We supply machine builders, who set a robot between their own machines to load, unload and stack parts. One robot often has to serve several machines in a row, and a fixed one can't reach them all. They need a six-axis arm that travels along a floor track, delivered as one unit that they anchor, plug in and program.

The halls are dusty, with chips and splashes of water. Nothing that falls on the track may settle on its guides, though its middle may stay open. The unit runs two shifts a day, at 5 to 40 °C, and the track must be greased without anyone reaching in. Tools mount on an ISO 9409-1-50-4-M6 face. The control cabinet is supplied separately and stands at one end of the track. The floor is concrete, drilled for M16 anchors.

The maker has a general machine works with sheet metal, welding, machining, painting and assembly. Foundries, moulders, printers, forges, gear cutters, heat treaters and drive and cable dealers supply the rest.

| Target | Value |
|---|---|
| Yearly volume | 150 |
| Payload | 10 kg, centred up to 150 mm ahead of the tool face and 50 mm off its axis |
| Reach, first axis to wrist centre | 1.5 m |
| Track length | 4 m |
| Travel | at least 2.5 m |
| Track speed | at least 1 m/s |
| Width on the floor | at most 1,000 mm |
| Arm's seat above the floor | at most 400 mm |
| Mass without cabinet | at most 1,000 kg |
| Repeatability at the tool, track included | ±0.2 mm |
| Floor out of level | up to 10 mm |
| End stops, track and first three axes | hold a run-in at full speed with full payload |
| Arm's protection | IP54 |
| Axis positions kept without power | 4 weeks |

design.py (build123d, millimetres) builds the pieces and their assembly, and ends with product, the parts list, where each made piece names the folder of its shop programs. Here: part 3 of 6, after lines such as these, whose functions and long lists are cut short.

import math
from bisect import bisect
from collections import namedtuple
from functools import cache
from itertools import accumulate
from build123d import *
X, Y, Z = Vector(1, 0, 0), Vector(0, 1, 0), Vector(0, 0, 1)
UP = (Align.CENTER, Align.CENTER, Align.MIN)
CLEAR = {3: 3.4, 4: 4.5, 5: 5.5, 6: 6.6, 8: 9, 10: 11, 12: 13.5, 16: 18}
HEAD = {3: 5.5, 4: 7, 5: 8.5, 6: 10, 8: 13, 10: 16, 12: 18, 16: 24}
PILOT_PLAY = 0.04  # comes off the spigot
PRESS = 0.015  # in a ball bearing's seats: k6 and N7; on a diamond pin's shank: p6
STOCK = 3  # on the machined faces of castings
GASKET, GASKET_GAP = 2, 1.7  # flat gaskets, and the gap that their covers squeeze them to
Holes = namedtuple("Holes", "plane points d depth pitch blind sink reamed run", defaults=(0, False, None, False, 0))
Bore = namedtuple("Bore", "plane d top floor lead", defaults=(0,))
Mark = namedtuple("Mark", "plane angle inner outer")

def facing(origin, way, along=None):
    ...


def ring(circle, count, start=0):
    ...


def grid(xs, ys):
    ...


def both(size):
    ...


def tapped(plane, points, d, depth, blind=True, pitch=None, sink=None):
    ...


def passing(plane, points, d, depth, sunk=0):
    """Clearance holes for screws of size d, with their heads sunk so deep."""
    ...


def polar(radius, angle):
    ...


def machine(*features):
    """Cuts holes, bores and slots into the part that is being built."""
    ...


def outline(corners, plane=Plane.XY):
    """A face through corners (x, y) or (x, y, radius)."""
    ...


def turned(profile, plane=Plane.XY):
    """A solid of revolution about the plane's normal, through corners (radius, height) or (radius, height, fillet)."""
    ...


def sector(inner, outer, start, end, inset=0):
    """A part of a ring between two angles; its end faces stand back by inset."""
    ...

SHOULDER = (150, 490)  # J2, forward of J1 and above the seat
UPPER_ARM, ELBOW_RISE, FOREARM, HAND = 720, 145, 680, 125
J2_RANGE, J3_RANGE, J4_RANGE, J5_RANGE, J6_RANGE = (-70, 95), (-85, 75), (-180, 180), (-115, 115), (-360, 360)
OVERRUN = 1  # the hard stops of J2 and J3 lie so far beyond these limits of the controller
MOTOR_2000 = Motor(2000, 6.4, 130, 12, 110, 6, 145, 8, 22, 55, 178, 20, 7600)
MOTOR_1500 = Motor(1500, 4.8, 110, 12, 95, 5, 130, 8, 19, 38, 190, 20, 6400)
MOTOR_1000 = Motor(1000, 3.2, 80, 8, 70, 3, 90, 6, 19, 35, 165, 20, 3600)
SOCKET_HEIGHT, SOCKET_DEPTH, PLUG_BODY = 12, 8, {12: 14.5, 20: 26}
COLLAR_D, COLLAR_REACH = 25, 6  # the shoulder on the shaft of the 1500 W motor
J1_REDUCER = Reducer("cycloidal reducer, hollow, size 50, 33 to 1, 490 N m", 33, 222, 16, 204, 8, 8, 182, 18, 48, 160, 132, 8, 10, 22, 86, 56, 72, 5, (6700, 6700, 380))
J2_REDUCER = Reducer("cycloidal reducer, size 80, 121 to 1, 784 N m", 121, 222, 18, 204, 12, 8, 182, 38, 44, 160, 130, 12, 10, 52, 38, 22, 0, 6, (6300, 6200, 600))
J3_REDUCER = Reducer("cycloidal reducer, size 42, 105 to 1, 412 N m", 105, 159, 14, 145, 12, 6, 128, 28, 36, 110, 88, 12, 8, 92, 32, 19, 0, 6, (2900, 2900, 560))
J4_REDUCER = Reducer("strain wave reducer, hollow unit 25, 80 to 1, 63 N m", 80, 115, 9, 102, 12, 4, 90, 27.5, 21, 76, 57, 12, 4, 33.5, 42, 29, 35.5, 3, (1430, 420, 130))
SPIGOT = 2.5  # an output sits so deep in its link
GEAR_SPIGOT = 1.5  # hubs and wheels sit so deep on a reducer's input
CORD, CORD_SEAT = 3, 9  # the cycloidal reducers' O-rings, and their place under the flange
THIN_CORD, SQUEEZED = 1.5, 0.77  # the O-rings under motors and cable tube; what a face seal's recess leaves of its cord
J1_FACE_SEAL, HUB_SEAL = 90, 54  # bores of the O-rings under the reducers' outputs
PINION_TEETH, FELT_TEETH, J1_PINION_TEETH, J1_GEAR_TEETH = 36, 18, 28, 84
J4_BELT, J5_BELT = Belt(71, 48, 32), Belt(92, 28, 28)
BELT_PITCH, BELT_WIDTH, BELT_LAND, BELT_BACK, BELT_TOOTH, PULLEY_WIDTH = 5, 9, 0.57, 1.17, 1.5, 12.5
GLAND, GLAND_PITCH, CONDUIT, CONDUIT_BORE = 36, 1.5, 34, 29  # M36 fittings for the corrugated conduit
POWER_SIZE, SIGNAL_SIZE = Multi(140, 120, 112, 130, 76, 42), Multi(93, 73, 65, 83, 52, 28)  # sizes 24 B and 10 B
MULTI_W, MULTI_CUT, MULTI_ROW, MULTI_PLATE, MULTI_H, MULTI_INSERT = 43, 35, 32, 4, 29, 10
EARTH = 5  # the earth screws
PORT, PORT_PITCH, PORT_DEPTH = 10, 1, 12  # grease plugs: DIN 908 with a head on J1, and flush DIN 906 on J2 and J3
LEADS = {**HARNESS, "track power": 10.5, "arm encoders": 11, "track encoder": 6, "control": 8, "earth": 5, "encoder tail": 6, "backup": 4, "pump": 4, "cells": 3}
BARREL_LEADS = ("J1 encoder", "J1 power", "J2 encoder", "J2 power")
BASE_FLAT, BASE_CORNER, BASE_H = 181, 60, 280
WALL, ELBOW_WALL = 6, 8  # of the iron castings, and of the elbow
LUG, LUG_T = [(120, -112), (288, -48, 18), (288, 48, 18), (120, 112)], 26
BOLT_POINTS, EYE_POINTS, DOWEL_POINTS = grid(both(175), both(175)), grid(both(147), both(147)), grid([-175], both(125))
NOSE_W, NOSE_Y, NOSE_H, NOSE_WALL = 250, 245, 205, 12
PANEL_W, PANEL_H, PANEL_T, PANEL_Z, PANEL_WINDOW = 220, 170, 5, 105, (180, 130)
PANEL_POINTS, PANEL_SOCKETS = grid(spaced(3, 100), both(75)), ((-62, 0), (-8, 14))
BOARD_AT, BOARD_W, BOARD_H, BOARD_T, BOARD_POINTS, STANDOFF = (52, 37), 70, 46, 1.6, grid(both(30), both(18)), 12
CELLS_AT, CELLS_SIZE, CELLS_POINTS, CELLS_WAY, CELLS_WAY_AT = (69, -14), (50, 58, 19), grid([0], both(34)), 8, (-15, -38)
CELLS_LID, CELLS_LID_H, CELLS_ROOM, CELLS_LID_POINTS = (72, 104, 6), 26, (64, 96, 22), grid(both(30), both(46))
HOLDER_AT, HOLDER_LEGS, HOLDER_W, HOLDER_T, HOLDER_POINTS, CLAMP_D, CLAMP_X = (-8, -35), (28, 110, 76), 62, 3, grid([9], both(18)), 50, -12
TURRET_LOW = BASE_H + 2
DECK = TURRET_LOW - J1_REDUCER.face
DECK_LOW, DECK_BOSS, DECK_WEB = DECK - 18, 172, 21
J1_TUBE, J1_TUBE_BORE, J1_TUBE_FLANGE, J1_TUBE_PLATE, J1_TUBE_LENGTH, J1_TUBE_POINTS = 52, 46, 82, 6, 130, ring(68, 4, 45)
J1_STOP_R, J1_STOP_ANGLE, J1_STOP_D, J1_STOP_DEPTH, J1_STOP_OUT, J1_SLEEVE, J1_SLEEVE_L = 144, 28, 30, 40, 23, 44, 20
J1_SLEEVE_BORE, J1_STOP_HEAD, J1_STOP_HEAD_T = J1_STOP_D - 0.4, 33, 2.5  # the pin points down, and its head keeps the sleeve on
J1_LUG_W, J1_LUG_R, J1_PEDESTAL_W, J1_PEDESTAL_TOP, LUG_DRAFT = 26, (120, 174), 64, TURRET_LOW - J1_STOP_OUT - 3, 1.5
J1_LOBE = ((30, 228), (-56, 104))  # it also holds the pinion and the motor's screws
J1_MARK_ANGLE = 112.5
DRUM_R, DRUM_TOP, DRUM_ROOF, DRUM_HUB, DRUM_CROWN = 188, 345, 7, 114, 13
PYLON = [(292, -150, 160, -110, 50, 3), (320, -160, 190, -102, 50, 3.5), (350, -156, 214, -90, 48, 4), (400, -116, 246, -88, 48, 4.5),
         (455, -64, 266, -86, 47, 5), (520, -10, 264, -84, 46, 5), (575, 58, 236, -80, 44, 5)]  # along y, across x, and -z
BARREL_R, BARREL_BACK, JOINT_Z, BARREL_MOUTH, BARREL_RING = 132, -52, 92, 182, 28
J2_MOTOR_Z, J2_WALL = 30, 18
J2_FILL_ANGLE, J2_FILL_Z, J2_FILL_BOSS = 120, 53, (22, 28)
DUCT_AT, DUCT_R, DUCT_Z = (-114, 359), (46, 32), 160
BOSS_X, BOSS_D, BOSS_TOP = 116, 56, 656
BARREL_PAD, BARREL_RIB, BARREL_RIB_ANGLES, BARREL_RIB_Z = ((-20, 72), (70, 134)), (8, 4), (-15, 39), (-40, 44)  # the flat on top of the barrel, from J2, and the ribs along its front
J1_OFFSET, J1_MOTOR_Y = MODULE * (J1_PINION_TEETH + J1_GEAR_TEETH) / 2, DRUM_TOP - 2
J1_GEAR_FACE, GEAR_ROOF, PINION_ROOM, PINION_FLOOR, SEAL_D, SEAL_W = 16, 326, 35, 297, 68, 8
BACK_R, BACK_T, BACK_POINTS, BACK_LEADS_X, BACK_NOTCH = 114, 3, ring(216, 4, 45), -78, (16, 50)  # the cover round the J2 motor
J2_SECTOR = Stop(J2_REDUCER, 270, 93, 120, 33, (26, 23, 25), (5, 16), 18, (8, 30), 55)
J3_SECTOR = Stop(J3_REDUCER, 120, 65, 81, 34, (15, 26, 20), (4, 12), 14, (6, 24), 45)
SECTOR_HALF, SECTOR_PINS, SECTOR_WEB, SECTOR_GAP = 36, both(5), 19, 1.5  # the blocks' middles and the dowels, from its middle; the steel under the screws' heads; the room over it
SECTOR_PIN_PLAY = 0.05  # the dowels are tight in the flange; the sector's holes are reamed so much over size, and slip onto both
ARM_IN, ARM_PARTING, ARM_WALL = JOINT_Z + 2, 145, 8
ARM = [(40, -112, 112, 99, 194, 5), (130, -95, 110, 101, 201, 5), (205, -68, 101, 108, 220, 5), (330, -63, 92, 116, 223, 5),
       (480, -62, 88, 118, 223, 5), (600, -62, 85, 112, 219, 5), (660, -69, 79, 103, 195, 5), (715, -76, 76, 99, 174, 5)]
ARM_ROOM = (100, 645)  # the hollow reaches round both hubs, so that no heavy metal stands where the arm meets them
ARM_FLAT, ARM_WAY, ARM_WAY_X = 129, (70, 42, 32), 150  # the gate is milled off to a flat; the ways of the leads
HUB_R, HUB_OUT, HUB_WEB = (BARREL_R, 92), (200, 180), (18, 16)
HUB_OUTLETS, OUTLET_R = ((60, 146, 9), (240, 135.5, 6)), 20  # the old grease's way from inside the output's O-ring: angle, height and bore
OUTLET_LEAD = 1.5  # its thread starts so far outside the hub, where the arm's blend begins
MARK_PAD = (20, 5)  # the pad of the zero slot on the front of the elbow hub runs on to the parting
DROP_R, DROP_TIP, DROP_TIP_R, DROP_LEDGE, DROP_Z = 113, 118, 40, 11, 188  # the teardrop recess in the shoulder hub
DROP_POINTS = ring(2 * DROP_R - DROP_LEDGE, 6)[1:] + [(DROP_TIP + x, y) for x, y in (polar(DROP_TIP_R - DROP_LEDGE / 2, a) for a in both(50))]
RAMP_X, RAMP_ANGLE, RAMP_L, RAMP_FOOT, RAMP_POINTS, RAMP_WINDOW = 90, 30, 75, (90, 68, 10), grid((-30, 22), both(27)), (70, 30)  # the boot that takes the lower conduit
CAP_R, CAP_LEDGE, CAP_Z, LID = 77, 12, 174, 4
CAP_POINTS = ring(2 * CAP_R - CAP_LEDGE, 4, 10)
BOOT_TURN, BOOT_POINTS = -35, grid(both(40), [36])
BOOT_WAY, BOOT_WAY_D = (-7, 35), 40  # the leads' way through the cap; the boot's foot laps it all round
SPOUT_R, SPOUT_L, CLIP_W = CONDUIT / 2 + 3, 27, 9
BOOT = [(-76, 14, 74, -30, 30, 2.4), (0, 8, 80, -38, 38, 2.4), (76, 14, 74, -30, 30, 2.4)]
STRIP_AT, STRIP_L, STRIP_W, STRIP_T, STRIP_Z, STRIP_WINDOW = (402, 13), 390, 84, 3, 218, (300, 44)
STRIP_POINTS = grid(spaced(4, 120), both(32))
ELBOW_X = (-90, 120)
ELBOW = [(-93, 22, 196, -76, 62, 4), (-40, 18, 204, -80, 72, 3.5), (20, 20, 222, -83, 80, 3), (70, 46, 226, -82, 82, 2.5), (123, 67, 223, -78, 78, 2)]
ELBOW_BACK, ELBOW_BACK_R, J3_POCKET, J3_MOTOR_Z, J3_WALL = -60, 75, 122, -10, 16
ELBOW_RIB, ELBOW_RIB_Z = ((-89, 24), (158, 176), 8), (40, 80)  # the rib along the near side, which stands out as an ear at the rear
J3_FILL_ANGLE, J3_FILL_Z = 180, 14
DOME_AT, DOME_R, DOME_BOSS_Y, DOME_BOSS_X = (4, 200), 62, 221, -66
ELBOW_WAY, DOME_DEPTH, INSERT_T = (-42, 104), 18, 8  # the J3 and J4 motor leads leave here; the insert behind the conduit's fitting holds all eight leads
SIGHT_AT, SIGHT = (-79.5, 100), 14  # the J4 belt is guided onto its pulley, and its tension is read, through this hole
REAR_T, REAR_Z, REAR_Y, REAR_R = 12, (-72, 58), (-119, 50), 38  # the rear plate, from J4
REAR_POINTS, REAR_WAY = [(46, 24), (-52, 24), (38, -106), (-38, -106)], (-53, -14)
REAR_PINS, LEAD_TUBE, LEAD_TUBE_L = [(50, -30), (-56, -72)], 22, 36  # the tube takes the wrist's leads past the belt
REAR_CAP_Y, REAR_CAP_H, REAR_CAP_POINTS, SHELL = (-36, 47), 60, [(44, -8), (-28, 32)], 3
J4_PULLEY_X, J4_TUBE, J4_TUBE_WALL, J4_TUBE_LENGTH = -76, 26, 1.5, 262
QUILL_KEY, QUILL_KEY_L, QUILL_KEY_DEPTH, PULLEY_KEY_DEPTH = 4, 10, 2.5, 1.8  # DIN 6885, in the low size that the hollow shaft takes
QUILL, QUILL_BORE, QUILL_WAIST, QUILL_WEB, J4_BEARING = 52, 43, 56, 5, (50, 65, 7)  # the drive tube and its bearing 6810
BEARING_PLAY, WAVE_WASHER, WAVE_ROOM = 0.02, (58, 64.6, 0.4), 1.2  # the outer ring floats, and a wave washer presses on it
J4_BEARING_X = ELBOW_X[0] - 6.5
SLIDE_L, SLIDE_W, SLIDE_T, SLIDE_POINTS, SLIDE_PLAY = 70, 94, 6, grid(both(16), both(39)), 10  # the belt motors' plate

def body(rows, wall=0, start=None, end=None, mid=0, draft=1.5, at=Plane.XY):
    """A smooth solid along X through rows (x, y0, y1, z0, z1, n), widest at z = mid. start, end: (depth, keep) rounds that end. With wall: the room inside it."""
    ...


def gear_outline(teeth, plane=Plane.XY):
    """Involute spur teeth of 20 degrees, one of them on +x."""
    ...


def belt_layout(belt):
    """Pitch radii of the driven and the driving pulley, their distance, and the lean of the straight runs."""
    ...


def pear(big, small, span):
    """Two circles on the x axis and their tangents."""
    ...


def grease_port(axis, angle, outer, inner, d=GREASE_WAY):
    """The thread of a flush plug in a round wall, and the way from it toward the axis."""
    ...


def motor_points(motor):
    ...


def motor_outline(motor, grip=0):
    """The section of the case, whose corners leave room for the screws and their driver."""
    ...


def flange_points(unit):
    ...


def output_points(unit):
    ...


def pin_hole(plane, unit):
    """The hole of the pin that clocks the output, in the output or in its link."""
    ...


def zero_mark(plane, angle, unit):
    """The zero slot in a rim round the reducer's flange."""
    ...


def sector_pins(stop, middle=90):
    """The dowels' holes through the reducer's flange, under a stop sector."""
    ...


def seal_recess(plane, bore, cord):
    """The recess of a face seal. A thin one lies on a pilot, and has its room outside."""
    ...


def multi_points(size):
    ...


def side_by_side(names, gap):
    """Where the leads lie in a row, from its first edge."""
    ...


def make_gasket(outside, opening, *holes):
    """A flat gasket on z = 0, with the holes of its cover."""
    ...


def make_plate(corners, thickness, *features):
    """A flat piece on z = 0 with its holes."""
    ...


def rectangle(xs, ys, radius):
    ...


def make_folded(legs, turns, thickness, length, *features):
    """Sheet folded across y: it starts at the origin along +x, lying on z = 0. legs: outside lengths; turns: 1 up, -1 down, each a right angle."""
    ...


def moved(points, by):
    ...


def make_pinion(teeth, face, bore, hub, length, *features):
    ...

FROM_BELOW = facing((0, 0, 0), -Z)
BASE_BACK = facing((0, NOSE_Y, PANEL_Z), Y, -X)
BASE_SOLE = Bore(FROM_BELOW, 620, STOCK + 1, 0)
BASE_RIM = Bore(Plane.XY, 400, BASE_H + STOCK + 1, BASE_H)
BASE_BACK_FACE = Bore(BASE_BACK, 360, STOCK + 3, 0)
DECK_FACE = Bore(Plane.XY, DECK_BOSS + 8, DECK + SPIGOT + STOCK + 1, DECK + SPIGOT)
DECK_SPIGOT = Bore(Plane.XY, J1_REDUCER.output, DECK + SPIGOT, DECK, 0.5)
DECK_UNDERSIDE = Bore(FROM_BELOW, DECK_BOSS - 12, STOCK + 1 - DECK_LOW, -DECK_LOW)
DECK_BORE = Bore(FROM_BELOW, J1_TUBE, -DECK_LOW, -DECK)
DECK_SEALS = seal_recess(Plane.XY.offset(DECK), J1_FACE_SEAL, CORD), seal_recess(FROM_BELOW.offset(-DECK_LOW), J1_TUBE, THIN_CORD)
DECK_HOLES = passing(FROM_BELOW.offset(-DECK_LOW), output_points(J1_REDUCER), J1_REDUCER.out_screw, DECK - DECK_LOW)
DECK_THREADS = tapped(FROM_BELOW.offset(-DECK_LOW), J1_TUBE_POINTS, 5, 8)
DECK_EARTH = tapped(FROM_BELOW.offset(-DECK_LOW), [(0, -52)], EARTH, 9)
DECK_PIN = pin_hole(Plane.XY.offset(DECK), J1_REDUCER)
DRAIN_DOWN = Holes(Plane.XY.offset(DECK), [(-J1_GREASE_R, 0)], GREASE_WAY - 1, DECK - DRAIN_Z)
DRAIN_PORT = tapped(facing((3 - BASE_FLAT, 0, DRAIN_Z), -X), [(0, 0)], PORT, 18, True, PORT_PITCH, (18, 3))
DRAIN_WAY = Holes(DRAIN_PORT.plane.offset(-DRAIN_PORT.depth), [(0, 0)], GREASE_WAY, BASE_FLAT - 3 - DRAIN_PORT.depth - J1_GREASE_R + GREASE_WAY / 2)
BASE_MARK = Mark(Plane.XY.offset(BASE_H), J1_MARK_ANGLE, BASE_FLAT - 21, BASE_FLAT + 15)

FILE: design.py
J1_LUG_HALF = J1_LUG_W / 2 - (TURRET_LOW - J1_STOP_OUT + J1_STOP_HEAD_T - J1_PEDESTAL_TOP + 1) * math.tan(math.radians(LUG_DRAFT))  # where the sleeve meets it
J1_SWING = both(180 - math.degrees(math.asin((J1_LUG_HALF + J1_SLEEVE / 2) / J1_STOP_R)))  # a degree beyond the controller's 165 each way
LUG_FACE = Plane.XY.offset(LUG_T)
LUG_HOLES = Holes(LUG_FACE, BOLT_POINTS, CLEAR[16], LUG_T, sink=(34, 2))
LUG_EYES = tapped(LUG_FACE, EYE_POINTS, 12, LUG_T, False, sink=(32, 2))
LUG_DOWELS = Holes(FROM_BELOW, [(x, -y) for x, y in DOWEL_POINTS], 12, 17, reamed=True)
PANEL_THREADS = tapped(BASE_BACK, PANEL_POINTS, 5, NOSE_WALL + 4, False)


def octagon(flat, z):
    return outline([(x, y, BASE_CORNER + flat - BASE_FLAT) for x, y in ring(2 * flat / math.cos(math.pi / 8), 8, 22.5)], Plane.XY.offset(z))


@cache
def base_skin():
    low, web = Plane.XY.offset(-STOCK), DECK_LOW - STOCK + DECK_WEB
    with BuildPart() as part:
        extrude(octagon(BASE_FLAT, -STOCK), BASE_H + 2 * STOCK, taper=1)
        nose = extrude(outline(rectangle(both(NOSE_W / 2), (60, NOSE_Y + STOCK + 2), 14), low), NOSE_H + STOCK, taper=1, mode=Mode.PRIVATE)
        add(nose.fillet(6, nose.edges().group_by(Axis.Z)[-1]))
        fillet(part.edges(Select.NEW).filter_by(lambda edge: edge.center().Z > 0), 12)
        lug = extrude(outline(LUG, low), LUG_T + STOCK, taper=2, mode=Mode.PRIVATE)
        with PolarLocations(0, 4, 45):
            add(lug.fillet(4, lug.edges().group_by(Axis.Z)[-1]))
        fillet(part.edges(Select.NEW).filter_by(lambda edge: edge.center().Z > 0), 6)
        cup, boss = BASE_FLAT - WALL - 5, DECK_BOSS / 2
        add(turned([(0, DECK + SPIGOT + STOCK), (boss, DECK + SPIGOT + STOCK), (boss + 4, web, 4), (cup - 2, web, 5), (cup, BASE_H + STOCK + 1), (0, BASE_H + STOCK + 1)]), mode=Mode.SUBTRACT)
        stop = Plane.XY.rotated((0, 0, 180 - J1_STOP_ANGLE))
        extrude(outline(rectangle((J1_LUG_R[0] - 2, J1_LUG_R[1] - 3), both(J1_PEDESTAL_W / 2), 4), stop.offset(DECK - 1)), J1_PEDESTAL_TOP - DECK + 1, taper=LUG_DRAFT)
        extrude(outline(rectangle(J1_LUG_R, both(J1_LUG_W / 2), 4), stop.offset(J1_PEDESTAL_TOP - 1)), BASE_H - J1_PEDESTAL_TOP - 1, taper=LUG_DRAFT)
    return part.part


@cache
def base_room():
    low = -STOCK - 1
    with BuildPart() as part:
        extrude(octagon(BASE_FLAT - WALL, low), DECK_LOW - STOCK - low, taper=1)
        fillet(part.edges().group_by(Axis.Z)[-1], 5)
        extrude(outline(rectangle(both(NOSE_W / 2 - WALL), (60, NOSE_Y - NOSE_WALL), 8), Plane.XY.offset(low)), NOSE_H - WALL - low, taper=1)
        with BuildSketch(BASE_BACK.offset(STOCK + 4)):
            RectangleRounded(*PANEL_WINDOW, 10)
        extrude(amount=-3 * NOSE_WALL)
    return part.part


def make_base():
    with BuildPart() as part:
        add(base_skin())
        add(base_room(), mode=Mode.SUBTRACT)
        machine(BASE_SOLE, BASE_RIM, BASE_BACK_FACE, DECK_FACE, DECK_SPIGOT, DECK_UNDERSIDE, DECK_BORE, *DECK_SEALS, DECK_HOLES, DECK_THREADS, DECK_EARTH,
                DECK_PIN, DRAIN_DOWN, DRAIN_PORT, DRAIN_WAY, BASE_MARK, LUG_HOLES, LUG_EYES, LUG_DOWELS, PANEL_THREADS)
    return part.part


PANEL_FACE = Plane.XY.offset(PANEL_T)
PANEL_HOLES = passing(PANEL_FACE, PANEL_POINTS, 5, PANEL_T)
PANEL_SIZES = list(zip((POWER_SIZE, SIGNAL_SIZE), PANEL_SOCKETS))
PANEL_INLETS = tapped(PANEL_FACE, [(x + v, y + u) for size, (x, y) in PANEL_SIZES for u, v in multi_points(size)], 4, PANEL_T, False)
PANEL_HOLDER = passing(PANEL_FACE, [(HOLDER_AT[0] + y, HOLDER_AT[1] - x) for x, y in HOLDER_POINTS], 4, PANEL_T)
PANEL_STANDOFFS = Holes(PANEL_FACE, moved(BOARD_POINTS, BOARD_AT), 4.2, PANEL_T)
PANEL_CELLS = tapped(PANEL_FACE, moved(CELLS_POINTS, CELLS_AT), 3, PANEL_T, False)
PANEL_LID = tapped(PANEL_FACE, moved(CELLS_LID_POINTS, CELLS_AT), 4, PANEL_T, False)
PANEL_WAY = Holes(PANEL_FACE, moved([CELLS_WAY_AT], CELLS_AT), CELLS_WAY, PANEL_T)


def make_connector_plate():
    with BuildPart() as part:
        with BuildSketch():
            RectangleRounded(PANEL_W, PANEL_H, 8)
            for size, middle in PANEL_SIZES:
                with Locations(middle):
                    RectangleRounded(MULTI_CUT, size.cut, 3, mode=Mode.SUBTRACT)
        extrude(amount=PANEL_T)
        machine(PANEL_HOLES, PANEL_INLETS, PANEL_HOLDER, PANEL_STANDOFFS, PANEL_CELLS, PANEL_LID, PANEL_WAY)
    return part.part


def make_panel_gasket():
    return make_gasket(RectangleRounded(PANEL_W, PANEL_H, 8), RectangleRounded(*PANEL_WINDOW, 10), PANEL_HOLES)


CELLS_LID_HOLES = passing(Plane.XY.offset(CELLS_LID_H), CELLS_LID_POINTS, 4, CELLS_LID_H, CELLS_LID_H - 3.5)


def make_battery_lid():
    with BuildPart() as part:
        with BuildSketch():
            RectangleRounded(*CELLS_LID)
        extrude(amount=CELLS_LID_H)
        fillet(part.edges().group_by(Axis.Z)[-1], 1)
        with BuildSketch():
            RectangleRounded(*CELLS_ROOM)
        extrude(amount=CELLS_LID_H - SHELL, mode=Mode.SUBTRACT)
        machine(CELLS_LID_HOLES)
    return part.part


def make_battery_gasket():
    return make_gasket(RectangleRounded(*CELLS_LID), RectangleRounded(*(size - 4 for size in CELLS_ROOM)), CELLS_LID_HOLES)


HOLDER_THREADS = tapped(FROM_BELOW, HOLDER_POINTS, 4, HOLDER_T, False)
HOLDER_WAY = Holes(Plane.XY.offset(HOLDER_LEGS[1]), [(CLAMP_X, 0)], CLAMP_D, HOLDER_T)


def make_harness_bracket():
    return make_folded(HOLDER_LEGS, (1, 1), HOLDER_T, HOLDER_W, HOLDER_THREADS, HOLDER_WAY)


BOARD_HOLES = Holes(Plane.XY.offset(BOARD_T), BOARD_POINTS, 3.2, BOARD_T)


def make_battery_board():
    return make_plate(rectangle(both(BOARD_W / 2), both(BOARD_H / 2), 2), BOARD_T, BOARD_HOLES)


def make_turned(profile, *features):
    with BuildPart() as part:
        add(turned(profile))
        machine(*features)
    return part.part


J1_TUBE_R = (J1_TUBE - PILOT_PLAY) / 2
J1_TUBE_PROFILE = [(J1_TUBE_BORE / 2, 2 - J1_TUBE_PLATE), (J1_TUBE_BORE / 2 + 2, -J1_TUBE_PLATE), (J1_TUBE_FLANGE / 2, -J1_TUBE_PLATE), (J1_TUBE_FLANGE / 2, 0), (J1_TUBE_R, 0),
                   (J1_TUBE_R, J1_TUBE_LENGTH - 3), (J1_TUBE_R - 1, J1_TUBE_LENGTH), (J1_TUBE_BORE / 2 + 1.5, J1_TUBE_LENGTH), (J1_TUBE_BORE / 2, J1_TUBE_LENGTH - 3)]
J1_TUBE_HOLES = passing(FROM_BELOW.offset(J1_TUBE_PLATE), J1_TUBE_POINTS, 5, J1_TUBE_PLATE)


def make_j1_cable_tube():
    return make_turned(J1_TUBE_PROFILE, J1_TUBE_HOLES)


# ---------------------------------------------------------------- turret
J1_AXIS = facing((0, 0, 0), Y, -Z)
J1_SEAT = facing((0, TURRET_LOW, 0), -Y, -Z)
J1_MOTOR_SEAT = facing((0, J1_MOTOR_Y, -J1_OFFSET), Y, -Z)
J2_SEAT = facing((*SHOULDER, JOINT_Z), Z)
J2_MOTOR_SEAT = facing((*SHOULDER, J2_MOTOR_Z), -Z)
DUCT_END = facing((*DUCT_AT, DUCT_Z), Z)
PYLON_PLANE = Plane((0, 0, 0), x_dir=Y, z_dir=-Z)
TURRET_SOLE = Bore(J1_SEAT, 2 * DRUM_R + 10, 3 * STOCK, 0)
J1_BORE = Bore(J1_SEAT, J1_REDUCER.body, 0, -J1_REDUCER.depth - 2, 1)
J1_SEAL_FACE = Bore(J1_SEAT, SEAL_D + 20, TURRET_LOW - GEAR_ROOF + STOCK, TURRET_LOW - GEAR_ROOF)
J1_SEAL_BORE = Bore(J1_SEAT, SEAL_D, J1_SEAL_FACE.floor, J1_SEAL_FACE.floor - SEAL_W, 0.5)
J1_WAY = Bore(J1_SEAT, J1_TUBE + 4, J1_SEAL_BORE.floor, TURRET_LOW - DRUM_TOP - 2)
J1_THREADS = tapped(J1_SEAT, flange_points(J1_REDUCER), J1_REDUCER.screw, 16)
J1_MOTOR_PAD, J1_PAD_DEPTH, J1_PAD_CUTTER = MOTOR_1500.flange + 2, 20, 63
J1_MOTOR_BORE = Bore(J1_MOTOR_SEAT, MOTOR_1500.pilot, 0, -8)
J1_MOTOR_SEAL = seal_recess(J1_MOTOR_SEAT, MOTOR_1500.pilot, THIN_CORD)
J1_MOTOR_THREADS = tapped(J1_MOTOR_SEAT, motor_points(MOTOR_1500), MOTOR_1500.screw, 10)
J1_STOP_SEAT = J1_SEAT.shift_origin(J1_SEAT.from_local_coords(polar(J1_STOP_R, J1_STOP_ANGLE)))
J1_STOP_BORE = Bore(J1_STOP_SEAT, J1_STOP_D, 0, -J1_STOP_DEPTH, 0.5)
J1_STOP_THREAD = tapped(J1_STOP_SEAT.offset(-J1_STOP_DEPTH), [(0, 0)], 6, 11)
TURRET_MARKS = Mark(J1_SEAT, -J1_MARK_ANGLE, DRUM_R - 14, DRUM_R + 8), zero_mark(J2_SEAT, 180, J2_REDUCER)
# The grease of J1 goes in here, over the gears, and leaves through the base.
J1_PORT = tapped(facing((0, GEAR_ROOF - 8, -DRUM_R - 1), -Z), [(0, 0)], PORT, 46, False, PORT_PITCH, (18, 4))
J2_FACE = Bore(J2_SEAT, 2 * BARREL_R + 2, STOCK + 1, 0)
J2_BORE = Bore(J2_SEAT, J2_REDUCER.body, 0, -J2_REDUCER.depth - 2, 1)
J2_THREADS = tapped(J2_SEAT, flange_points(J2_REDUCER), J2_REDUCER.screw, 20)
J2_MOTOR_FACE = Bore(J2_MOTOR_SEAT, BARREL_MOUTH - 6, STOCK + 1, 0)
J2_MOTOR_BORE = Bore(J2_MOTOR_SEAT, MOTOR_2000.pilot, 0, -J2_WALL)
J2_MOTOR_SEAL = seal_recess(J2_MOTOR_SEAT, MOTOR_2000.pilot, THIN_CORD)
J2_MOTOR_THREADS = tapped(J2_MOTOR_SEAT, motor_points(MOTOR_2000), MOTOR_2000.screw, 10)
J2_PORT = grease_port(facing((*SHOULDER, J2_FILL_Z), Z), J2_FILL_ANGLE, BARREL_R - 1, J2_REDUCER.body / 2 - 10)
DUCT_FACE = Bore(DUCT_END, 2 * DUCT_R[1] + 2, 12, 0)
DUCT_THREAD = tapped(DUCT_END, [(0, 0)], GLAND, 14, True, GLAND_PITCH)
DUCT_WAY = Holes(DUCT_END, [(0, 0)], CONDUIT_BORE + 1, DUCT_Z - 50)
BACK_SEAT = facing((*SHOULDER, BARREL_BACK), -Z)
BACK_THREADS = tapped(BACK_SEAT, BACK_POINTS, 4, WALL + 2, False)
BOSS_END = facing((BOSS_X, BOSS_TOP, 0), Y)
BOSS_FACE = Bore(BOSS_END, BOSS_D + 4, STOCK + 1, 0)
BOSS_THREAD = tapped(BOSS_END, [(0, 0)], 12, 22)  # for a lifting eye
DRUM_THREADS = tapped(J1_AXIS.offset(DRUM_TOP + 3), grid([105], both(115)), 8, DRUM_ROOF + 4, False)  # they hold the casting on the mill, and later a dress pack


def barrel_ridge(xs, ys, radius, angle=0, wall=0):
    """A pad or rib along the barrel, with its draft both ways from the parting. With wall: the room inside it."""
    axis = facing((*SHOULDER, 0), Z).rotated((0, 0, angle))
    heights = (BARREL_RIB_Z[0] + wall, 0, BARREL_RIB_Z[1] - wall)
    insets = [wall + abs(z) * math.tan(math.radians(LUG_DRAFT)) for z in heights]
    return Solid.make_loft([outline(rectangle((xs[0] + d, xs[1] - d), (ys[0] + d, ys[1] - d), radius), axis.offset(z)).wire() for z, d in zip(heights, insets)], ruled=True)


@cache
def turret_skin():
    r, low, axis = BARREL_R, TURRET_LOW - STOCK, facing((*SHOULDER, 0), Z)
    with BuildPart() as part:
        add(turned([(0, low), (DRUM_R, low), (DRUM_R - 1, DRUM_TOP - 1, 12), (0, DRUM_TOP + DRUM_CROWN)], J1_AXIS))
        add(body(PYLON, at=PYLON_PLANE))
        fillet(part.edges(Select.NEW), 20)
        add(turned([(0, BARREL_BACK), (r - 1.5, BARREL_BACK, 12), (r, 0), (r - 2, JOINT_Z + STOCK), (0, JOINT_Z + STOCK)], axis))
        fillet(part.edges(Select.NEW), 12)
        add(barrel_ridge(*BARREL_PAD, 5))
        for angle in BARREL_RIB_ANGLES:
            add(barrel_ridge((r - 6, r + BARREL_RIB[1]), both(BARREL_RIB[0] / 2), 2.5, angle))
        add(turned([(0, -22), (DUCT_R[0] - 3, -22, 14), (DUCT_R[0], 0), (DUCT_R[1], DUCT_Z + STOCK), (0, DUCT_Z + STOCK)], facing((*DUCT_AT, 0), Z)))
        add(turned([(0, -60), (BOSS_D / 2 + 2, -60), (BOSS_D / 2, STOCK, 22), (0, STOCK)], BOSS_END))
    return part.part


@cache
def turret_underside():
    """The gear room over the J1 reducer, and the hollow of the skirt round it."""
    low, roof, bore = TURRET_LOW - STOCK - 1, GEAR_ROOF - STOCK, J1_REDUCER.body / 2
    with BuildPart() as part:
        add(turned([(DRUM_HUB, low), (DRUM_R - WALL, low), (DRUM_R - WALL - 1, DRUM_TOP - DRUM_ROOF, 5), (DRUM_HUB, DRUM_TOP - DRUM_ROOF, 5)], J1_AXIS))
        extrude(outline(rectangle(*J1_LOBE, 5), J1_SEAT.offset(TURRET_LOW - low)), J1_MOTOR_Y - low, dir=Y, mode=Mode.SUBTRACT)
        add(turned([(0, low), (bore - STOCK, low), (bore - STOCK, TURRET_LOW + J1_REDUCER.depth), (bore - 1, TURRET_LOW + J1_REDUCER.depth + 2), (bore - 1, roof, 3), (0, roof)], J1_AXIS))
        floor = PINION_FLOOR - J1_MOTOR_Y  # it has a dimple under the pinion's screw
        add(turned([(0, floor - 5), (10, floor - 5), (14, floor), (PINION_ROOM, floor, 3), (PINION_ROOM, -STOCK), (0, -STOCK)], J1_MOTOR_SEAT))
    return part.part


@cache
def turret_room():
    """The hollow of pylon and barrel, and the J2 reducer's cup."""
    axis, r, cup = facing((*SHOULDER, 0), Z), BARREL_R - WALL, J2_REDUCER.body / 2
    ring_z, wall_z, floor = JOINT_Z - BARREL_RING, J2_MOTOR_Z - STOCK, J2_MOTOR_Z + J2_WALL
    with BuildPart() as part:
        add(body(PYLON, WALL, at=PYLON_PLANE))
        split(bisect_by=J1_AXIS.offset(DRUM_TOP))
        add(turned([(0, BARREL_BACK - 1), (BARREL_MOUTH / 2, BARREL_BACK - 1), (BARREL_MOUTH / 2, BARREL_BACK + WALL), (r - 1, BARREL_BACK + WALL, 5), (r - 1, ring_z + 1), (0, ring_z + 1)], axis))
        add(barrel_ridge(*BARREL_PAD, 3, wall=WALL))
        add(turned([(0, wall_z), (cup + WALL, wall_z, 5), (cup + WALL, ring_z, 4), (r - 3, ring_z), (r - 3, JOINT_Z + 9), (0, JOINT_Z + 9)], axis), mode=Mode.SUBTRACT)
        with BuildSketch(J2_PORT[0].plane):  # the boss that takes the grease way across the hollow
            RectangleRounded(*J2_FILL_BOSS[::-1], 5)
        extrude(amount=cup + 2 - BARREL_R, mode=Mode.SUBTRACT)
        add(turned([(0, 0), (J2_MOTOR_BORE.d / 2 - STOCK, 0), (J2_MOTOR_BORE.d / 2 - STOCK, floor), (cup - STOCK, floor, 3), (cup - STOCK, JOINT_Z + STOCK + 1), (0, JOINT_Z + STOCK + 1)], axis))
    return part.part


def make_turret():
    with BuildPart() as part:
        add(turret_skin())
        add([turret_underside(), turret_room()], mode=Mode.SUBTRACT)
        with BuildSketch(J1_MOTOR_SEAT):
            with Locations((J1_MOTOR_PAD / 2, 0)):
                RectangleRounded(2 * J1_MOTOR_PAD, J1_MOTOR_PAD + 0.75 * J1_PAD_CUTTER, J1_PAD_CUTTER / 2)
        extrude(amount=J1_PAD_DEPTH, mode=Mode.SUBTRACT)
        machine(TURRET_SOLE, J1_BORE, J1_SEAL_FACE, J1_SEAL_BORE, J1_WAY, J1_THREADS, J1_MOTOR_BORE, J1_MOTOR_SEAL, J1_MOTOR_THREADS, J1_PORT,
                J2_FACE, J2_BORE, J2_THREADS, J2_MOTOR_FACE, J2_MOTOR_BORE, J2_MOTOR_SEAL, J2_MOTOR_THREADS, *J2_PORT, BACK_THREADS,
                DUCT_FACE, DUCT_THREAD, DUCT_WAY, BOSS_FACE, BOSS_THREAD, DRUM_THREADS, J1_STOP_BORE, J1_STOP_THREAD, *TURRET_MARKS)
    return part.part


# The stop pin stands on the floor of its bore, which is its z = 0; a screw through it keeps it there.
STOP_PIN_R, STOP_PIN_L, STOP_PIN_SINK = (J1_STOP_D - PILOT_PLAY) / 2, J1_STOP_DEPTH + J1_STOP_OUT, 7
STOP_PIN_SHANK = STOP_PIN_L - J1_STOP_HEAD_T
STOP_PIN_PROFILE = [(0, 0), (STOP_PIN_R - 1, 0), (STOP_PIN_R, 1), (STOP_PIN_R, STOP_PIN_SHANK), (J1_STOP_HEAD / 2, STOP_PIN_SHANK),
                    (J1_STOP_HEAD / 2, STOP_PIN_L - 0.5), (J1_STOP_HEAD / 2 - 0.5, STOP_PIN_L), (0, STOP_PIN_L)]
STOP_PIN_HOLE = passing(Plane.XY.offset(STOP_PIN_L), [(0, 0)], 6, STOP_PIN_L, STOP_PIN_SINK)


def make_j1_stop_pin():
    return make_turned(STOP_PIN_PROFILE, STOP_PIN_HOLE)


BACK_HOLES = passing(Plane.XY.offset(BACK_T), BACK_POINTS, 4, BACK_T)


BACK_LANES = {name: (BACK_LEADS_X, y - 21) for name, y in side_by_side(BARREL_LEADS, 2.5).items()}


def barrel_outline():
    """Its flat passes the J1 motor."""
    with BuildSketch() as sketch:
        Circle(BACK_R)
        split(bisect_by=Plane.YZ.offset(MOTOR_1500.flange / 2 + 2 - SHOULDER[0]))
    return sketch.sketch


def make_barrel_cover():
    """It slides over the J2 motor and its sockets; the leads lie in the notch."""
    window = MOTOR_2000.flange + 2
    with BuildPart() as part:
        with BuildSketch() as motor:
            Rectangle(window, window)
            Rectangle(MOTOR_2000.circle + 2, MOTOR_2000.circle + 2, rotation=45, mode=Mode.INTERSECT)
            Rectangle(MOTOR_2000.socket + 8, window / 2 + SOCKET_HEIGHT, align=(Align.CENTER, Align.MIN))
            with Locations((BACK_LEADS_X + BACK_NOTCH[0] / 2, 0)):
                RectangleRounded(2 * BACK_NOTCH[0], BACK_NOTCH[1], 4)
        extrude(barrel_outline(), BACK_T, dir=Z)
        extrude(motor.sketch, BACK_T, mode=Mode.SUBTRACT)
        machine(BACK_HOLES)
    return part.part


def make_barrel_gasket():
    """It closes the cover's window: it grips the J2 motor all round, and each lead in a hole."""
    return make_gasket(barrel_outline(), motor_outline(MOTOR_2000, 0.2), BACK_HOLES, *(Holes(Plane.XY, [lane], LEADS[name], GASKET) for name, lane in BACK_LANES.items()))


def sector_holes(stop, middle=90):
    """The sector lies on the reducer's flange, under the two case screws beside its middle, which is its +y."""
    unit = stop.unit
    points = [polar(unit.circle / 2, middle + a) for a in both(180 / unit.count)]
    return Holes(Plane.XY.offset(stop.height), points, CLEAR[unit.screw], stop.height, sink=(HEAD[unit.screw] + 1, stop.height - SECTOR_WEB))


def dowel_seats(stop):
    """Blind holes in the sector's underside: each dowel is shut in between its floor and the casting under the reducer's flange."""
    d, length = stop.pin
    return Holes(FROM_BELOW, sector_pins(stop, -90).points, d + SECTOR_PIN_PLAY, length - stop.unit.plate + 1, reamed=True)


def pad_threads(stop):
    """One in each end face, under the middle of its block."""
    width, height, thickness = stop.pad
    ends = [Rot(0, 0, 90 + side * SECTOR_HALF) * facing((stop.inner + width / 2, -side * thickness / 2, stop.height - height / 2), Y * side).location for side in both(1)]
    d, length = stop.pad_screw
    return [tapped(Plane(end), [(0, 0)], d, length - thickness + stop.pad_sink + 1.5) for end in ends]


def sector_outline(stop):
    return sector(stop.inner, stop.outer, 90 - SECTOR_HALF, 90 + SECTOR_HALF, stop.pad[2] / 2)


def make_stop_sector(stop):
    with BuildPart() as part:
        extrude(sector_outline(stop), stop.height, dir=Z)
        machine(sector_holes(stop), dowel_seats(stop), *pad_threads(stop))
    return part.part


def make_j2_stop():
    return make_stop_sector(J2_SECTOR)


def make_j3_stop():
    return make_stop_sector(J3_SECTOR)


def pad_hole(stop):
    """The screw's head lies half the block's thickness under its face."""
    return passing(Plane.XY.offset(stop.pad[2]), [(0, 0)], stop.pad_screw[0], stop.pad[2], stop.pad_sink)


def make_pad(stop):
    with BuildPart() as part:
        Box(*stop.pad, align=UP)
        machine(pad_hole(stop))
    return part.part


def make_stop_pad():
    return make_pad(J2_SECTOR)


def make_elbow_stop_pad():
    return make_pad(J3_SECTOR)


GEAR_RECESS = Bore(FROM_BELOW, J1_REDUCER.hub, 0, -GEAR_SPIGOT, 0.5)
GEAR_HOLES = passing(Plane.XY.offset(J1_GEAR_FACE), ring(J1_REDUCER.in_circle, 6), J1_REDUCER.in_screw, J1_GEAR_FACE)
GEAR_LIGHTENING = Holes(GEAR_HOLES.plane, ring(120, 10), 22, J1_GEAR_FACE)  # they also let the grease through


def make_centre_gear():
    with BuildPart() as part:
        extrude(gear_outline(J1_GEAR_TEETH), J1_GEAR_FACE)
        Hole(J1_REDUCER.bore / 2)
        machine(GEAR_RECESS, GEAR_HOLES, GEAR_LIGHTENING)
    return part.part


J1_GEAR_Y, J1_PINION_HUB = TURRET_LOW + J1_REDUCER.end - GEAR_SPIGOT, 38
J1_PINION = (J1_PINION_TEETH, J1_GEAR_FACE + 1, MOTOR_1500.shaft, J1_PINION_HUB, J1_MOTOR_Y - COLLAR_REACH - J1_GEAR_Y + 0.5)  # a screw in the shaft's end draws it against the shoulder


def make_j1_pinion():
    return make_pinion(*J1_PINION)


# ---------------------------------------------------------------- upper arm
Hub = namedtuple("Hub", "face clearing spigot seal holes pin mark down port way")


def arm_hub(x, unit, mark, radius, web, outlet):
    """The seat of a reducer's output in one of the upper arm's hubs, and the outlet of its grease."""
    inner, seat, (angle, height, way) = facing((x, 0, 0), -Z), JOINT_Z + unit.face, outlet
    return Hub(Bore(inner, unit.flange + 46, STOCK + 1 - ARM_IN, -ARM_IN), Bore(inner, unit.body + 6, SPIGOT + STOCK + 1 - seat, SPIGOT - seat),
               Bore(inner, unit.output, SPIGOT - seat, -seat, 0.5), seal_recess(inner.offset(-seat), HUB_SEAL, CORD),
               Holes(facing((x, 0, seat + web + STOCK), Z), output_points(unit), CLEAR[unit.out_screw], web + STOCK, sink=(2 * unit.out_screw + 2, 2 * STOCK)),
               pin_hole(inner.offset(-seat), unit), zero_mark(inner.offset(-ARM_IN), mark, unit),
               Holes(inner.offset(-seat), [polar(OUTLET_R, -angle)], way - 1, height - seat), *grease_port(facing((x, 0, height), Z), angle, radius + OUTLET_LEAD, OUTLET_R - way / 2, way))


HUBS = [arm_hub(*row) for row in zip((0, UPPER_ARM), (J2_REDUCER, J3_REDUCER), (-90, 90), HUB_R, HUB_WEB, HUB_OUTLETS)]
DROP_THREADS = tapped(Plane.XY.offset(DROP_Z), DROP_POINTS, 4, 10)
CAP_SEAT = facing((UPPER_ARM, 0, CAP_Z), Z)
CAP_REBATE = Bore(CAP_SEAT, 2 * CAP_R + 1, 36, 0)
CAP_THREADS = tapped(CAP_SEAT, CAP_POINTS, 4, 10)
STRIP_SEAT = facing((*STRIP_AT, STRIP_Z), Z)
STRIP_THREADS = tapped(STRIP_SEAT, STRIP_POINTS, 4, 12, False)
ARM_THREADS = tapped(facing((*STRIP_AT, ARM_IN + 18), -Z), grid(both(128), both(10)), 8, 18, False)  # they hold the casting on the mill, and later a dress pack
ARM_EARTH = tapped(HUBS[0].holes.plane, [(25, 0)], EARTH, 9)


J2_SWING, J3_SWING = ((low - OVERRUN, high + OVERRUN) for low, high in (J2_RANGE, J3_RANGE))


def teardrop(inset, z=0):
    return Pos(0, 0, z) * pear(DROP_R - inset, DROP_TIP_R - inset, DROP_TIP)

@cache
def upper_arm_skin():
    low = ARM_IN - STOCK
    with BuildPart() as part:
        add(body(ARM, mid=ARM_PARTING))
        sweeps = [J2_SECTOR.angle - 90 + a for a in J2_SWING], [J3_SECTOR.angle - 90 + a for a in J3_SWING]  # of the stop sectors, in the hubs
        for x, r, out, stop, sweep in zip((0, UPPER_ARM), HUB_R, HUB_OUT, (J2_SECTOR, J3_SECTOR), sweeps):
            axis, unit = facing((x, 0, 0), Z), stop.unit
            floor, top = JOINT_Z + unit.face - SPIGOT - STOCK, JOINT_Z + unit.plate + stop.height + SECTOR_GAP
            inner, cup, bore = stop.inner - 2, stop.outer + 2.5, unit.body / 2 + 4
            add(turned([(0, low), (r - 1, low), (r, ARM_PARTING), (r - 1.5, out, 12), (0, out)], axis))
            fillet(part.edges(Select.NEW), 35)
            add(turned([(0, low - 1), (cup + 1.2, low - 1), (cup, top, 3), (inner, top, 3), (inner - 0.5, floor), (0, floor)], axis), mode=Mode.SUBTRACT)
            rib = sector(inner - 3, cup + 3, sweep[1] + SECTOR_HALF, sweep[0] + 360 - SECTOR_HALF, stop.pad[2] / 2 - 0.2)  # its ends are the stops; it passes over the case's screws
            extrude(axis.offset(top + 1) * rib, top + 1 - (JOINT_Z + unit.plate + unit.screw + 2), dir=-Z, taper=LUG_DRAFT)
            add(turned([(0, low), (bore + 1, low), (bore, floor), (0, floor)], axis), mode=Mode.SUBTRACT)
        pad = outline(rectangle(both(MARK_PAD[0] / 2), (-HUB_R[1] - MARK_PAD[1], 6 - HUB_R[1]), 3), facing((UPPER_ARM, 0, ARM_PARTING), Z))
        extrude(pad, ARM_PARTING - low, dir=-Z, taper=LUG_DRAFT)
    return part.part


@cache
def upper_arm_room():
    """The hollow of the arm, the two hub recesses, the cable ways between them, and the long window."""
    floors = [hub.holes.plane.origin.Z for hub in HUBS]
    ways = (ARM_WAY_X, 0, floors[0] + 10), (UPPER_ARM - CAP_R - 13, 0, floors[1] + 6)
    with BuildPart() as part:
        add(body([(x, y0, y1, z0, z1 - 4, n) for x, y0, y1, z0, z1, n in ARM], ARM_WALL, mid=ARM_PARTING))
        with Locations((sum(ARM_ROOM) / 2, 0, ARM_PARTING)):
            Box(ARM_ROOM[1] - ARM_ROOM[0], 400, 400, mode=Mode.INTERSECT)
        for x, r in zip((0, UPPER_ARM), HUB_R):
            with Locations((x, 0, ARM_PARTING)):
                Cylinder(r, 400, mode=Mode.SUBTRACT)
        extrude(teardrop(-ARM_WALL, ways[0][2] - ARM_WAY[2] / 2 - ARM_WALL), 100, dir=Z, mode=Mode.SUBTRACT)  # the wall round the shoulder's recess
        extrude(teardrop(DROP_LEDGE, floors[0]), 226 - floors[0], dir=Z)
        add(turned([(0, floors[1]), (CAP_R - CAP_LEDGE, floors[1], 8), (CAP_R - CAP_LEDGE, 226), (0, 226)], facing((UPPER_ARM, 0, 0), Z)))
        with Locations(*ways):
            Box(*ARM_WAY)
        with BuildSketch(STRIP_SEAT):
            SlotOverall(*STRIP_WINDOW)
        extrude(amount=20, both=True)
    return part.part


def make_upper_arm():
    with BuildPart() as part:
        add(upper_arm_skin())
        add(upper_arm_room(), mode=Mode.SUBTRACT)
        extrude(teardrop(-0.5, DROP_Z), 30, dir=Z, mode=Mode.SUBTRACT)
        with BuildSketch(STRIP_SEAT):
            RectangleRounded(STRIP_L + 1, STRIP_W + 1, 12.5)
        extrude(amount=10, mode=Mode.SUBTRACT)
        split(bisect_by=Plane.YZ.offset(-ARM_FLAT))
        machine(*HUBS[0], *HUBS[1], DROP_THREADS, CAP_REBATE, CAP_THREADS, STRIP_THREADS, ARM_THREADS, ARM_EARTH)
    return part.part


LID_FACE = Plane.XY.offset(LID)
DROP_HOLES = passing(LID_FACE, DROP_POINTS, 4, LID)
RAMP_THREADS = tapped(LID_FACE, moved(RAMP_POINTS, (RAMP_X, 0)), 4, LID, False)


def make_shoulder_cover():
    with BuildPart() as part:
        with BuildSketch():
            add(teardrop(0))
            with Locations((RAMP_X + 5, 0)):
                SlotOverall(*RAMP_WINDOW, mode=Mode.SUBTRACT)
        extrude(amount=LID)
        machine(DROP_HOLES, RAMP_THREADS)
    return part.part


def make_shoulder_gasket():
    return make_gasket(teardrop(0), teardrop(DROP_LEDGE), DROP_HOLES)


RAMP_AXIS = facing((0, 0, 0), (-X).rotate(Axis.Y, RAMP_ANGLE), -Y)
RAMP_MOUTH = RAMP_AXIS.offset(RAMP_L - SPOUT_L)
RAMP_HOLES = passing(LID_FACE, RAMP_POINTS, 4, LID)


def cut_spout(mouth, depth):
    """The conduit's seat in a boot's spout; the slits let the clip draw the spout onto it."""
    add(Solid.make_box(2, 2 * SPOUT_R + 4, 12, mouth.shift_origin(mouth.from_local_coords((-1, -SPOUT_R - 2))).offset(SPOUT_L - 12)), mode=Mode.SUBTRACT)
    machine(Bore(mouth, CONDUIT + 0.4, SPOUT_L + 2, -depth))


def make_shoulder_boot():
    with BuildPart() as part:
        add(turned([(0, -RAMP_L), (SPOUT_R, -RAMP_L), (SPOUT_R, RAMP_L), (0, RAMP_L)], RAMP_AXIS))
        split(bisect_by=Plane.XY)
        with BuildSketch():
            RectangleRounded(*RAMP_FOOT)
        extrude(amount=LID)
        cut_spout(RAMP_MOUTH, 0)
        machine(Bore(RAMP_AXIS, RAMP_WINDOW[1], RAMP_L, -RAMP_L), RAMP_HOLES)
    return part.part


BOOT_SEAT = LID_FACE.rotated((0, 0, BOOT_TURN))
CAP_SCREW_HOLES = passing(LID_FACE, CAP_POINTS, 4, LID)
CAP_BOOT_THREADS = tapped(BOOT_SEAT, BOOT_POINTS, 4, LID, False)
CAP_WAY = Holes(BOOT_SEAT, [BOOT_WAY], BOOT_WAY_D, LID)


def make_elbow_cap():
    with BuildPart() as part:
        Cylinder(CAP_R, LID, align=UP)
        machine(CAP_SCREW_HOLES, CAP_BOOT_THREADS, CAP_WAY)
    return part.part


def make_cap_gasket():
    return make_gasket(Circle(CAP_R), Circle(CAP_R - CAP_LEDGE), CAP_SCREW_HOLES)


BOOT_HOLES = passing(Plane.XY.offset(44), BOOT_POINTS, 4, 44, 38)
BOOT_MOUTH = Plane((0, 52, 22), x_dir=(0.7, 0, -0.3), z_dir=(0.3, 0.65, 0.7))


def make_conduit_boot():
    ends = dict(start=(58, 0.2), end=(58, 0.2))
    with BuildPart() as part:
        add(body(BOOT, **ends))
        add(turned([(0, -8), (SPOUT_R + 3, -8), (SPOUT_R, SPOUT_L - 12), (SPOUT_R, SPOUT_L), (0, SPOUT_L)], BOOT_MOUTH))
        with BuildSketch():
            with Locations((0, 41)):
                RectangleRounded(56, 50, 18)
        room = extrude(amount=30, mode=Mode.PRIVATE)
        add(room.fillet(14, room.edges().group_by(Axis.Z)[-1]) & body(BOOT, SHELL, **ends), mode=Mode.SUBTRACT)  # the room keeps a wall under the skin
        cut_spout(BOOT_MOUTH, 10)
        machine(BOOT_HOLES, Holes(Plane.XY.offset(3), CAP_BOOT_CLEAR, 9, 3))
        add(turned([(0, 0), (CAP_R, 0), (CAP_R, 10), (CAP_R + 20, 30), (CAP_R + 20, 60), (0, 60)]), mode=Mode.INTERSECT)
    return part.part


CAP_BOOT_CLEAR = ring(2 * CAP_R - CAP_LEDGE, 4, 10 - BOOT_TURN)[:2]  # over the cap's screws
STRIP_HOLES = passing(Plane.XY.offset(STRIP_T), STRIP_POINTS, 4, STRIP_T)


def make_arm_cover():
    return make_plate(rectangle(both(STRIP_L / 2), both(STRIP_W / 2), 12), STRIP_T, STRIP_HOLES)


def make_arm_gasket():
    return make_gasket(RectangleRounded(STRIP_L, STRIP_W, 12), SlotOverall(*STRIP_WINDOW), STRIP_HOLES)


# ---------------------------------------------------------------- elbow
J3_SEAT = facing((0, 0, JOINT_Z), Z)
J3_MOTOR_SEAT = facing((0, 0, J3_MOTOR_Z), -Z)
J4_SEAT = facing((ELBOW_X[1], ELBOW_RISE, 0), X)
ELBOW_REAR = facing((ELBOW_X[0], ELBOW_RISE, 0), -X, Z)
DOME_END = facing((DOME_BOSS_X, DOME_BOSS_Y, 0), -X)
J3_FACE = Bore(J3_SEAT, 2 * HUB_R[1] + 2, STOCK + 1, 0)
J3_BORE = Bore(J3_SEAT, J3_REDUCER.body, 0, -J3_REDUCER.depth - 2, 1)
J3_THREADS = tapped(J3_SEAT, flange_points(J3_REDUCER), J3_REDUCER.screw, 15)
J3_MOTOR_FACE = Bore(J3_MOTOR_SEAT, J3_POCKET - 8, STOCK + 1, 0)
J3_MOTOR_BORE = Bore(J3_MOTOR_SEAT, MOTOR_1000.pilot, 0, -J3_WALL)
J3_MOTOR_SEAL = seal_recess(J3_MOTOR_SEAT, MOTOR_1000.pilot, THIN_CORD)
J3_MOTOR_THREADS = tapped(J3_MOTOR_SEAT, motor_points(MOTOR_1000), MOTOR_1000.screw, 10)
J3_PORT = grease_port(Plane.XY.offset(J3_FILL_Z), J3_FILL_ANGLE, HUB_R[1] - 2, J3_REDUCER.body / 2 - 10)
J4_FACE = Bore(J4_SEAT, 170, STOCK + 1, 0)
J4_BORE = Bore(J4_SEAT, J4_REDUCER.body, 0, -J4_REDUCER.depth - 1, 0.5)
J4_THREADS = tapped(J4_SEAT, flange_points(J4_REDUCER), J4_REDUCER.screw, 13)
REAR_FACE = Bore(facing((ELBOW_X[0], (ELBOW[0][1] + ELBOW[0][2]) / 2, 0), -X, Z), 220, STOCK + 1, 0)
REAR_THREADS = tapped(ELBOW_REAR, REAR_POINTS, 5, 11)
DOME_FACE = Bore(DOME_END, 52, DOME_BOSS_X - ELBOW_X[0] + 1, 0)
DOME_THREAD = tapped(DOME_END, [(0, 0)], GLAND, DOME_DEPTH, True, GLAND_PITCH)
DOME_WAY = Holes(DOME_END, [(0, 0)], CONDUIT_BORE + 3, 34)
ELBOW_OUTLET = Holes(facing((*ELBOW_WAY, -82), -Z), [(0, 0)], 28, 16, sink=(36, 5))
ELBOW_SIGHT = Holes(facing((*SIGHT_AT, -80), -Z), [(0, 0)], SIGHT, 46, sink=(20, 6))
REAR_PIN_HOLES = Holes(ELBOW_REAR, REAR_PINS, 5, 9, reamed=True)
ELBOW_MARKS = zero_mark(J3_SEAT, 0, J3_REDUCER), zero_mark(J4_SEAT, -90, J4_REDUCER)


@cache
def elbow_skin():
    r = HUB_R[1]
    with BuildPart() as part:
        add(body(ELBOW))
        with Locations(Pos(*DOME_AT) * Rot(0, 0, -90)):
            Sphere(DOME_R)
        fillet(part.edges(Select.NEW), 20)
        rib = extrude(outline(rectangle(*ELBOW_RIB), Plane.XY.offset(ELBOW_RIB_Z[0])), ELBOW_RIB_Z[1] - ELBOW_RIB_Z[0], taper=LUG_DRAFT, mode=Mode.PRIVATE)
        add(rib.fillet(5, rib.edges().group_by(Axis.Z)[-1]))
        add(turned([(0, -40), (29, -40), (24.5, STOCK), (0, STOCK)], DOME_END))
        add(turned([(0, ELBOW_BACK), (ELBOW_BACK_R, ELBOW_BACK, 8), (r - 2, 0), (r - 4, JOINT_Z + STOCK), (0, JOINT_Z + STOCK)]))
    return part.part


@cache
def elbow_room():
    """The room of the J4 drive, open to the front and, in the shape of the belt, to the rear."""
    _, _, span, _ = belt_layout(J4_BELT)
    front, rear = ELBOW_X[1] - J4_REDUCER.depth - 1, ELBOW_X[0] + 12
    with BuildPart() as part:
        add(body(ELBOW, ELBOW_WALL))
        with Locations(((front + rear) / 2, 0, 0)):
            Box(front - rear, 600, 300, mode=Mode.INTERSECT)
        with Locations(Pos(*DOME_AT) * Rot(0, 0, -90)):
            Sphere(DOME_R - ELBOW_WALL)
        Cylinder(J3_POCKET / 2 + ELBOW_WALL + 2, 300, mode=Mode.SUBTRACT)
        with BuildSketch(ELBOW_REAR.offset(STOCK + 1)):
            add(pear(46, 33, span), rotation=-90)
            with Locations(REAR_WAY):
                Circle(LEAD_TUBE / 2 + 3)
        extrude(amount=-STOCK - 21)
        add(turned([(0, STOCK + 1), (J4_BORE.d / 2 - STOCK, STOCK + 1), (J4_BORE.d / 2 - STOCK, -40), (0, -40)], J4_SEAT))
    return part.part


@cache
def elbow_barrel_room():
    """The J3 reducer's cup and the motor's pocket."""
    cup, neck, pocket, face = J3_REDUCER.body / 2 - STOCK, J3_MOTOR_BORE.d / 2 - STOCK, J3_POCKET / 2, J3_MOTOR_Z - STOCK
    return turned([(0, -90), (pocket, -90), (pocket, face, 3), (neck, face), (neck, J3_MOTOR_Z + J3_WALL), (cup, J3_MOTOR_Z + J3_WALL, 3), (cup, JOINT_Z + STOCK + 1), (0, JOINT_Z + STOCK + 1)])


def make_elbow():
    with BuildPart() as part:
        add(elbow_skin())
        add([elbow_room(), elbow_barrel_room()], mode=Mode.SUBTRACT)
        machine(J3_FACE, J3_BORE, J3_THREADS, J3_MOTOR_FACE, J3_MOTOR_BORE, J3_MOTOR_SEAL, J3_MOTOR_THREADS, *J3_PORT, J4_FACE, J4_BORE, J4_THREADS,
                REAR_FACE, REAR_THREADS, REAR_PIN_HOLES, DOME_FACE, DOME_THREAD, DOME_WAY, ELBOW_OUTLET, ELBOW_SIGHT, *ELBOW_MARKS)
    return part.part


J4_SPAN = belt_layout(J4_BELT)[2]
REAR_TOP = Plane.XY.offset(REAR_T)
REAR_HOLES = passing(REAR_TOP, REAR_POINTS, 5, REAR_T, 5.5)
REAR_SLIDE_THREADS = tapped(REAR_TOP, [(y, x - J4_SPAN) for x, y in SLIDE_POINTS], 5, REAR_T, False)
REAR_CAP_THREADS = tapped(REAR_TOP, REAR_CAP_POINTS, 4, REAR_T, False)
REAR_PLATE_PINS = Holes(REAR_TOP, REAR_PINS, 5, REAR_T, reamed=True)
REAR_WAYS = (Bore(facing((*REAR_WAY, 0), Z), LEAD_TUBE + 0.1, REAR_T, 0), Holes(REAR_TOP, [(0, -J4_SPAN)], 60, REAR_T))
REAR_FLOOR = J4_BEARING_X - WAVE_ROOM - ELBOW_X[0]
REAR_BORES = (Bore(FROM_BELOW, J4_BEARING[1] + BEARING_PLAY, 0, REAR_FLOOR, 0.5), Bore(FROM_BELOW, J4_TUBE + 0.1, REAR_FLOOR, -REAR_T))


def make_rear_plate():
    return make_plate(rectangle(REAR_Z, REAR_Y, REAR_R), REAR_T, REAR_HOLES, REAR_SLIDE_THREADS, REAR_CAP_THREADS, REAR_PLATE_PINS, *REAR_WAYS, *REAR_BORES)


REAR_CAP_HOLES = passing(Plane.XY.offset(REAR_CAP_H), REAR_CAP_POINTS, 4, REAR_CAP_H, REAR_CAP_H - 6)


def make_rear_cap():
    with BuildPart() as part:
        extrude(outline(rectangle(REAR_Z, REAR_CAP_Y, REAR_R - 2)), REAR_CAP_H, dir=Z)
        outside = fillet(part.edges().group_by(Axis.Z)[-1], 14)
        offset(amount=-SHELL, openings=part.faces().sort_by(Axis.Z)[0])
        with Locations(*REAR_CAP_POINTS):
            Cylinder(6.5, REAR_CAP_H, align=UP)
        add(outside, mode=Mode.INTERSECT)
        machine(REAR_CAP_HOLES)
    return part.part


# The drive tube runs back from the J4 reducer's input end, which is its z = 0.
QUILL_X = ELBOW_X[1] - J4_REDUCER.end
QUILL_SHOULDER, QUILL_LENGTH, QUILL_R, QUILL_END = QUILL_X - J4_PULLEY_X, QUILL_X - J4_BEARING_X, (QUILL - PILOT_PLAY / 2) / 2, (J4_BEARING[0] + PRESS) / 2
QUILL_PROFILE = [(J4_REDUCER.hub / 2, -GEAR_SPIGOT), (QUILL_WAIST / 2, -GEAR_SPIGOT), (QUILL_WAIST / 2, QUILL_SHOULDER), (QUILL_R, QUILL_SHOULDER), (QUILL_R, QUILL_LENGTH - J4_BEARING[2]),
                 (QUILL_END, QUILL_LENGTH - J4_BEARING[2]), (QUILL_END, QUILL_LENGTH - 1), (QUILL_END - 0.5, QUILL_LENGTH), (QUILL_BORE / 2, QUILL_LENGTH), (QUILL_BORE / 2, QUILL_WEB),
                 (J4_REDUCER.bore / 2, QUILL_WEB), (J4_REDUCER.bore / 2, 0), (J4_REDUCER.hub / 2, 0)]
QUILL_HOLES = passing(Plane.XY.offset(QUILL_WEB), ring(J4_REDUCER.in_circle, 6), J4_REDUCER.in_screw, QUILL_WEB)
QUILL_KEYWAY = Holes(facing((0, -QUILL / 2, QUILL_SHOULDER + PULLEY_WIDTH / 2), -Y, Z), [(0, 0)], QUILL_KEY, QUILL_KEY_DEPTH, run=QUILL_KEY_L - QUILL_KEY)


def make_drive_tube():
    return make_turned(QUILL_PROFILE, QUILL_HOLES, QUILL_KEYWAY)


SLEEVE_L, SLEEVE_T = ELBOW_X[1] - J4_REDUCER.depth - J4_PULLEY_X - 3, 3
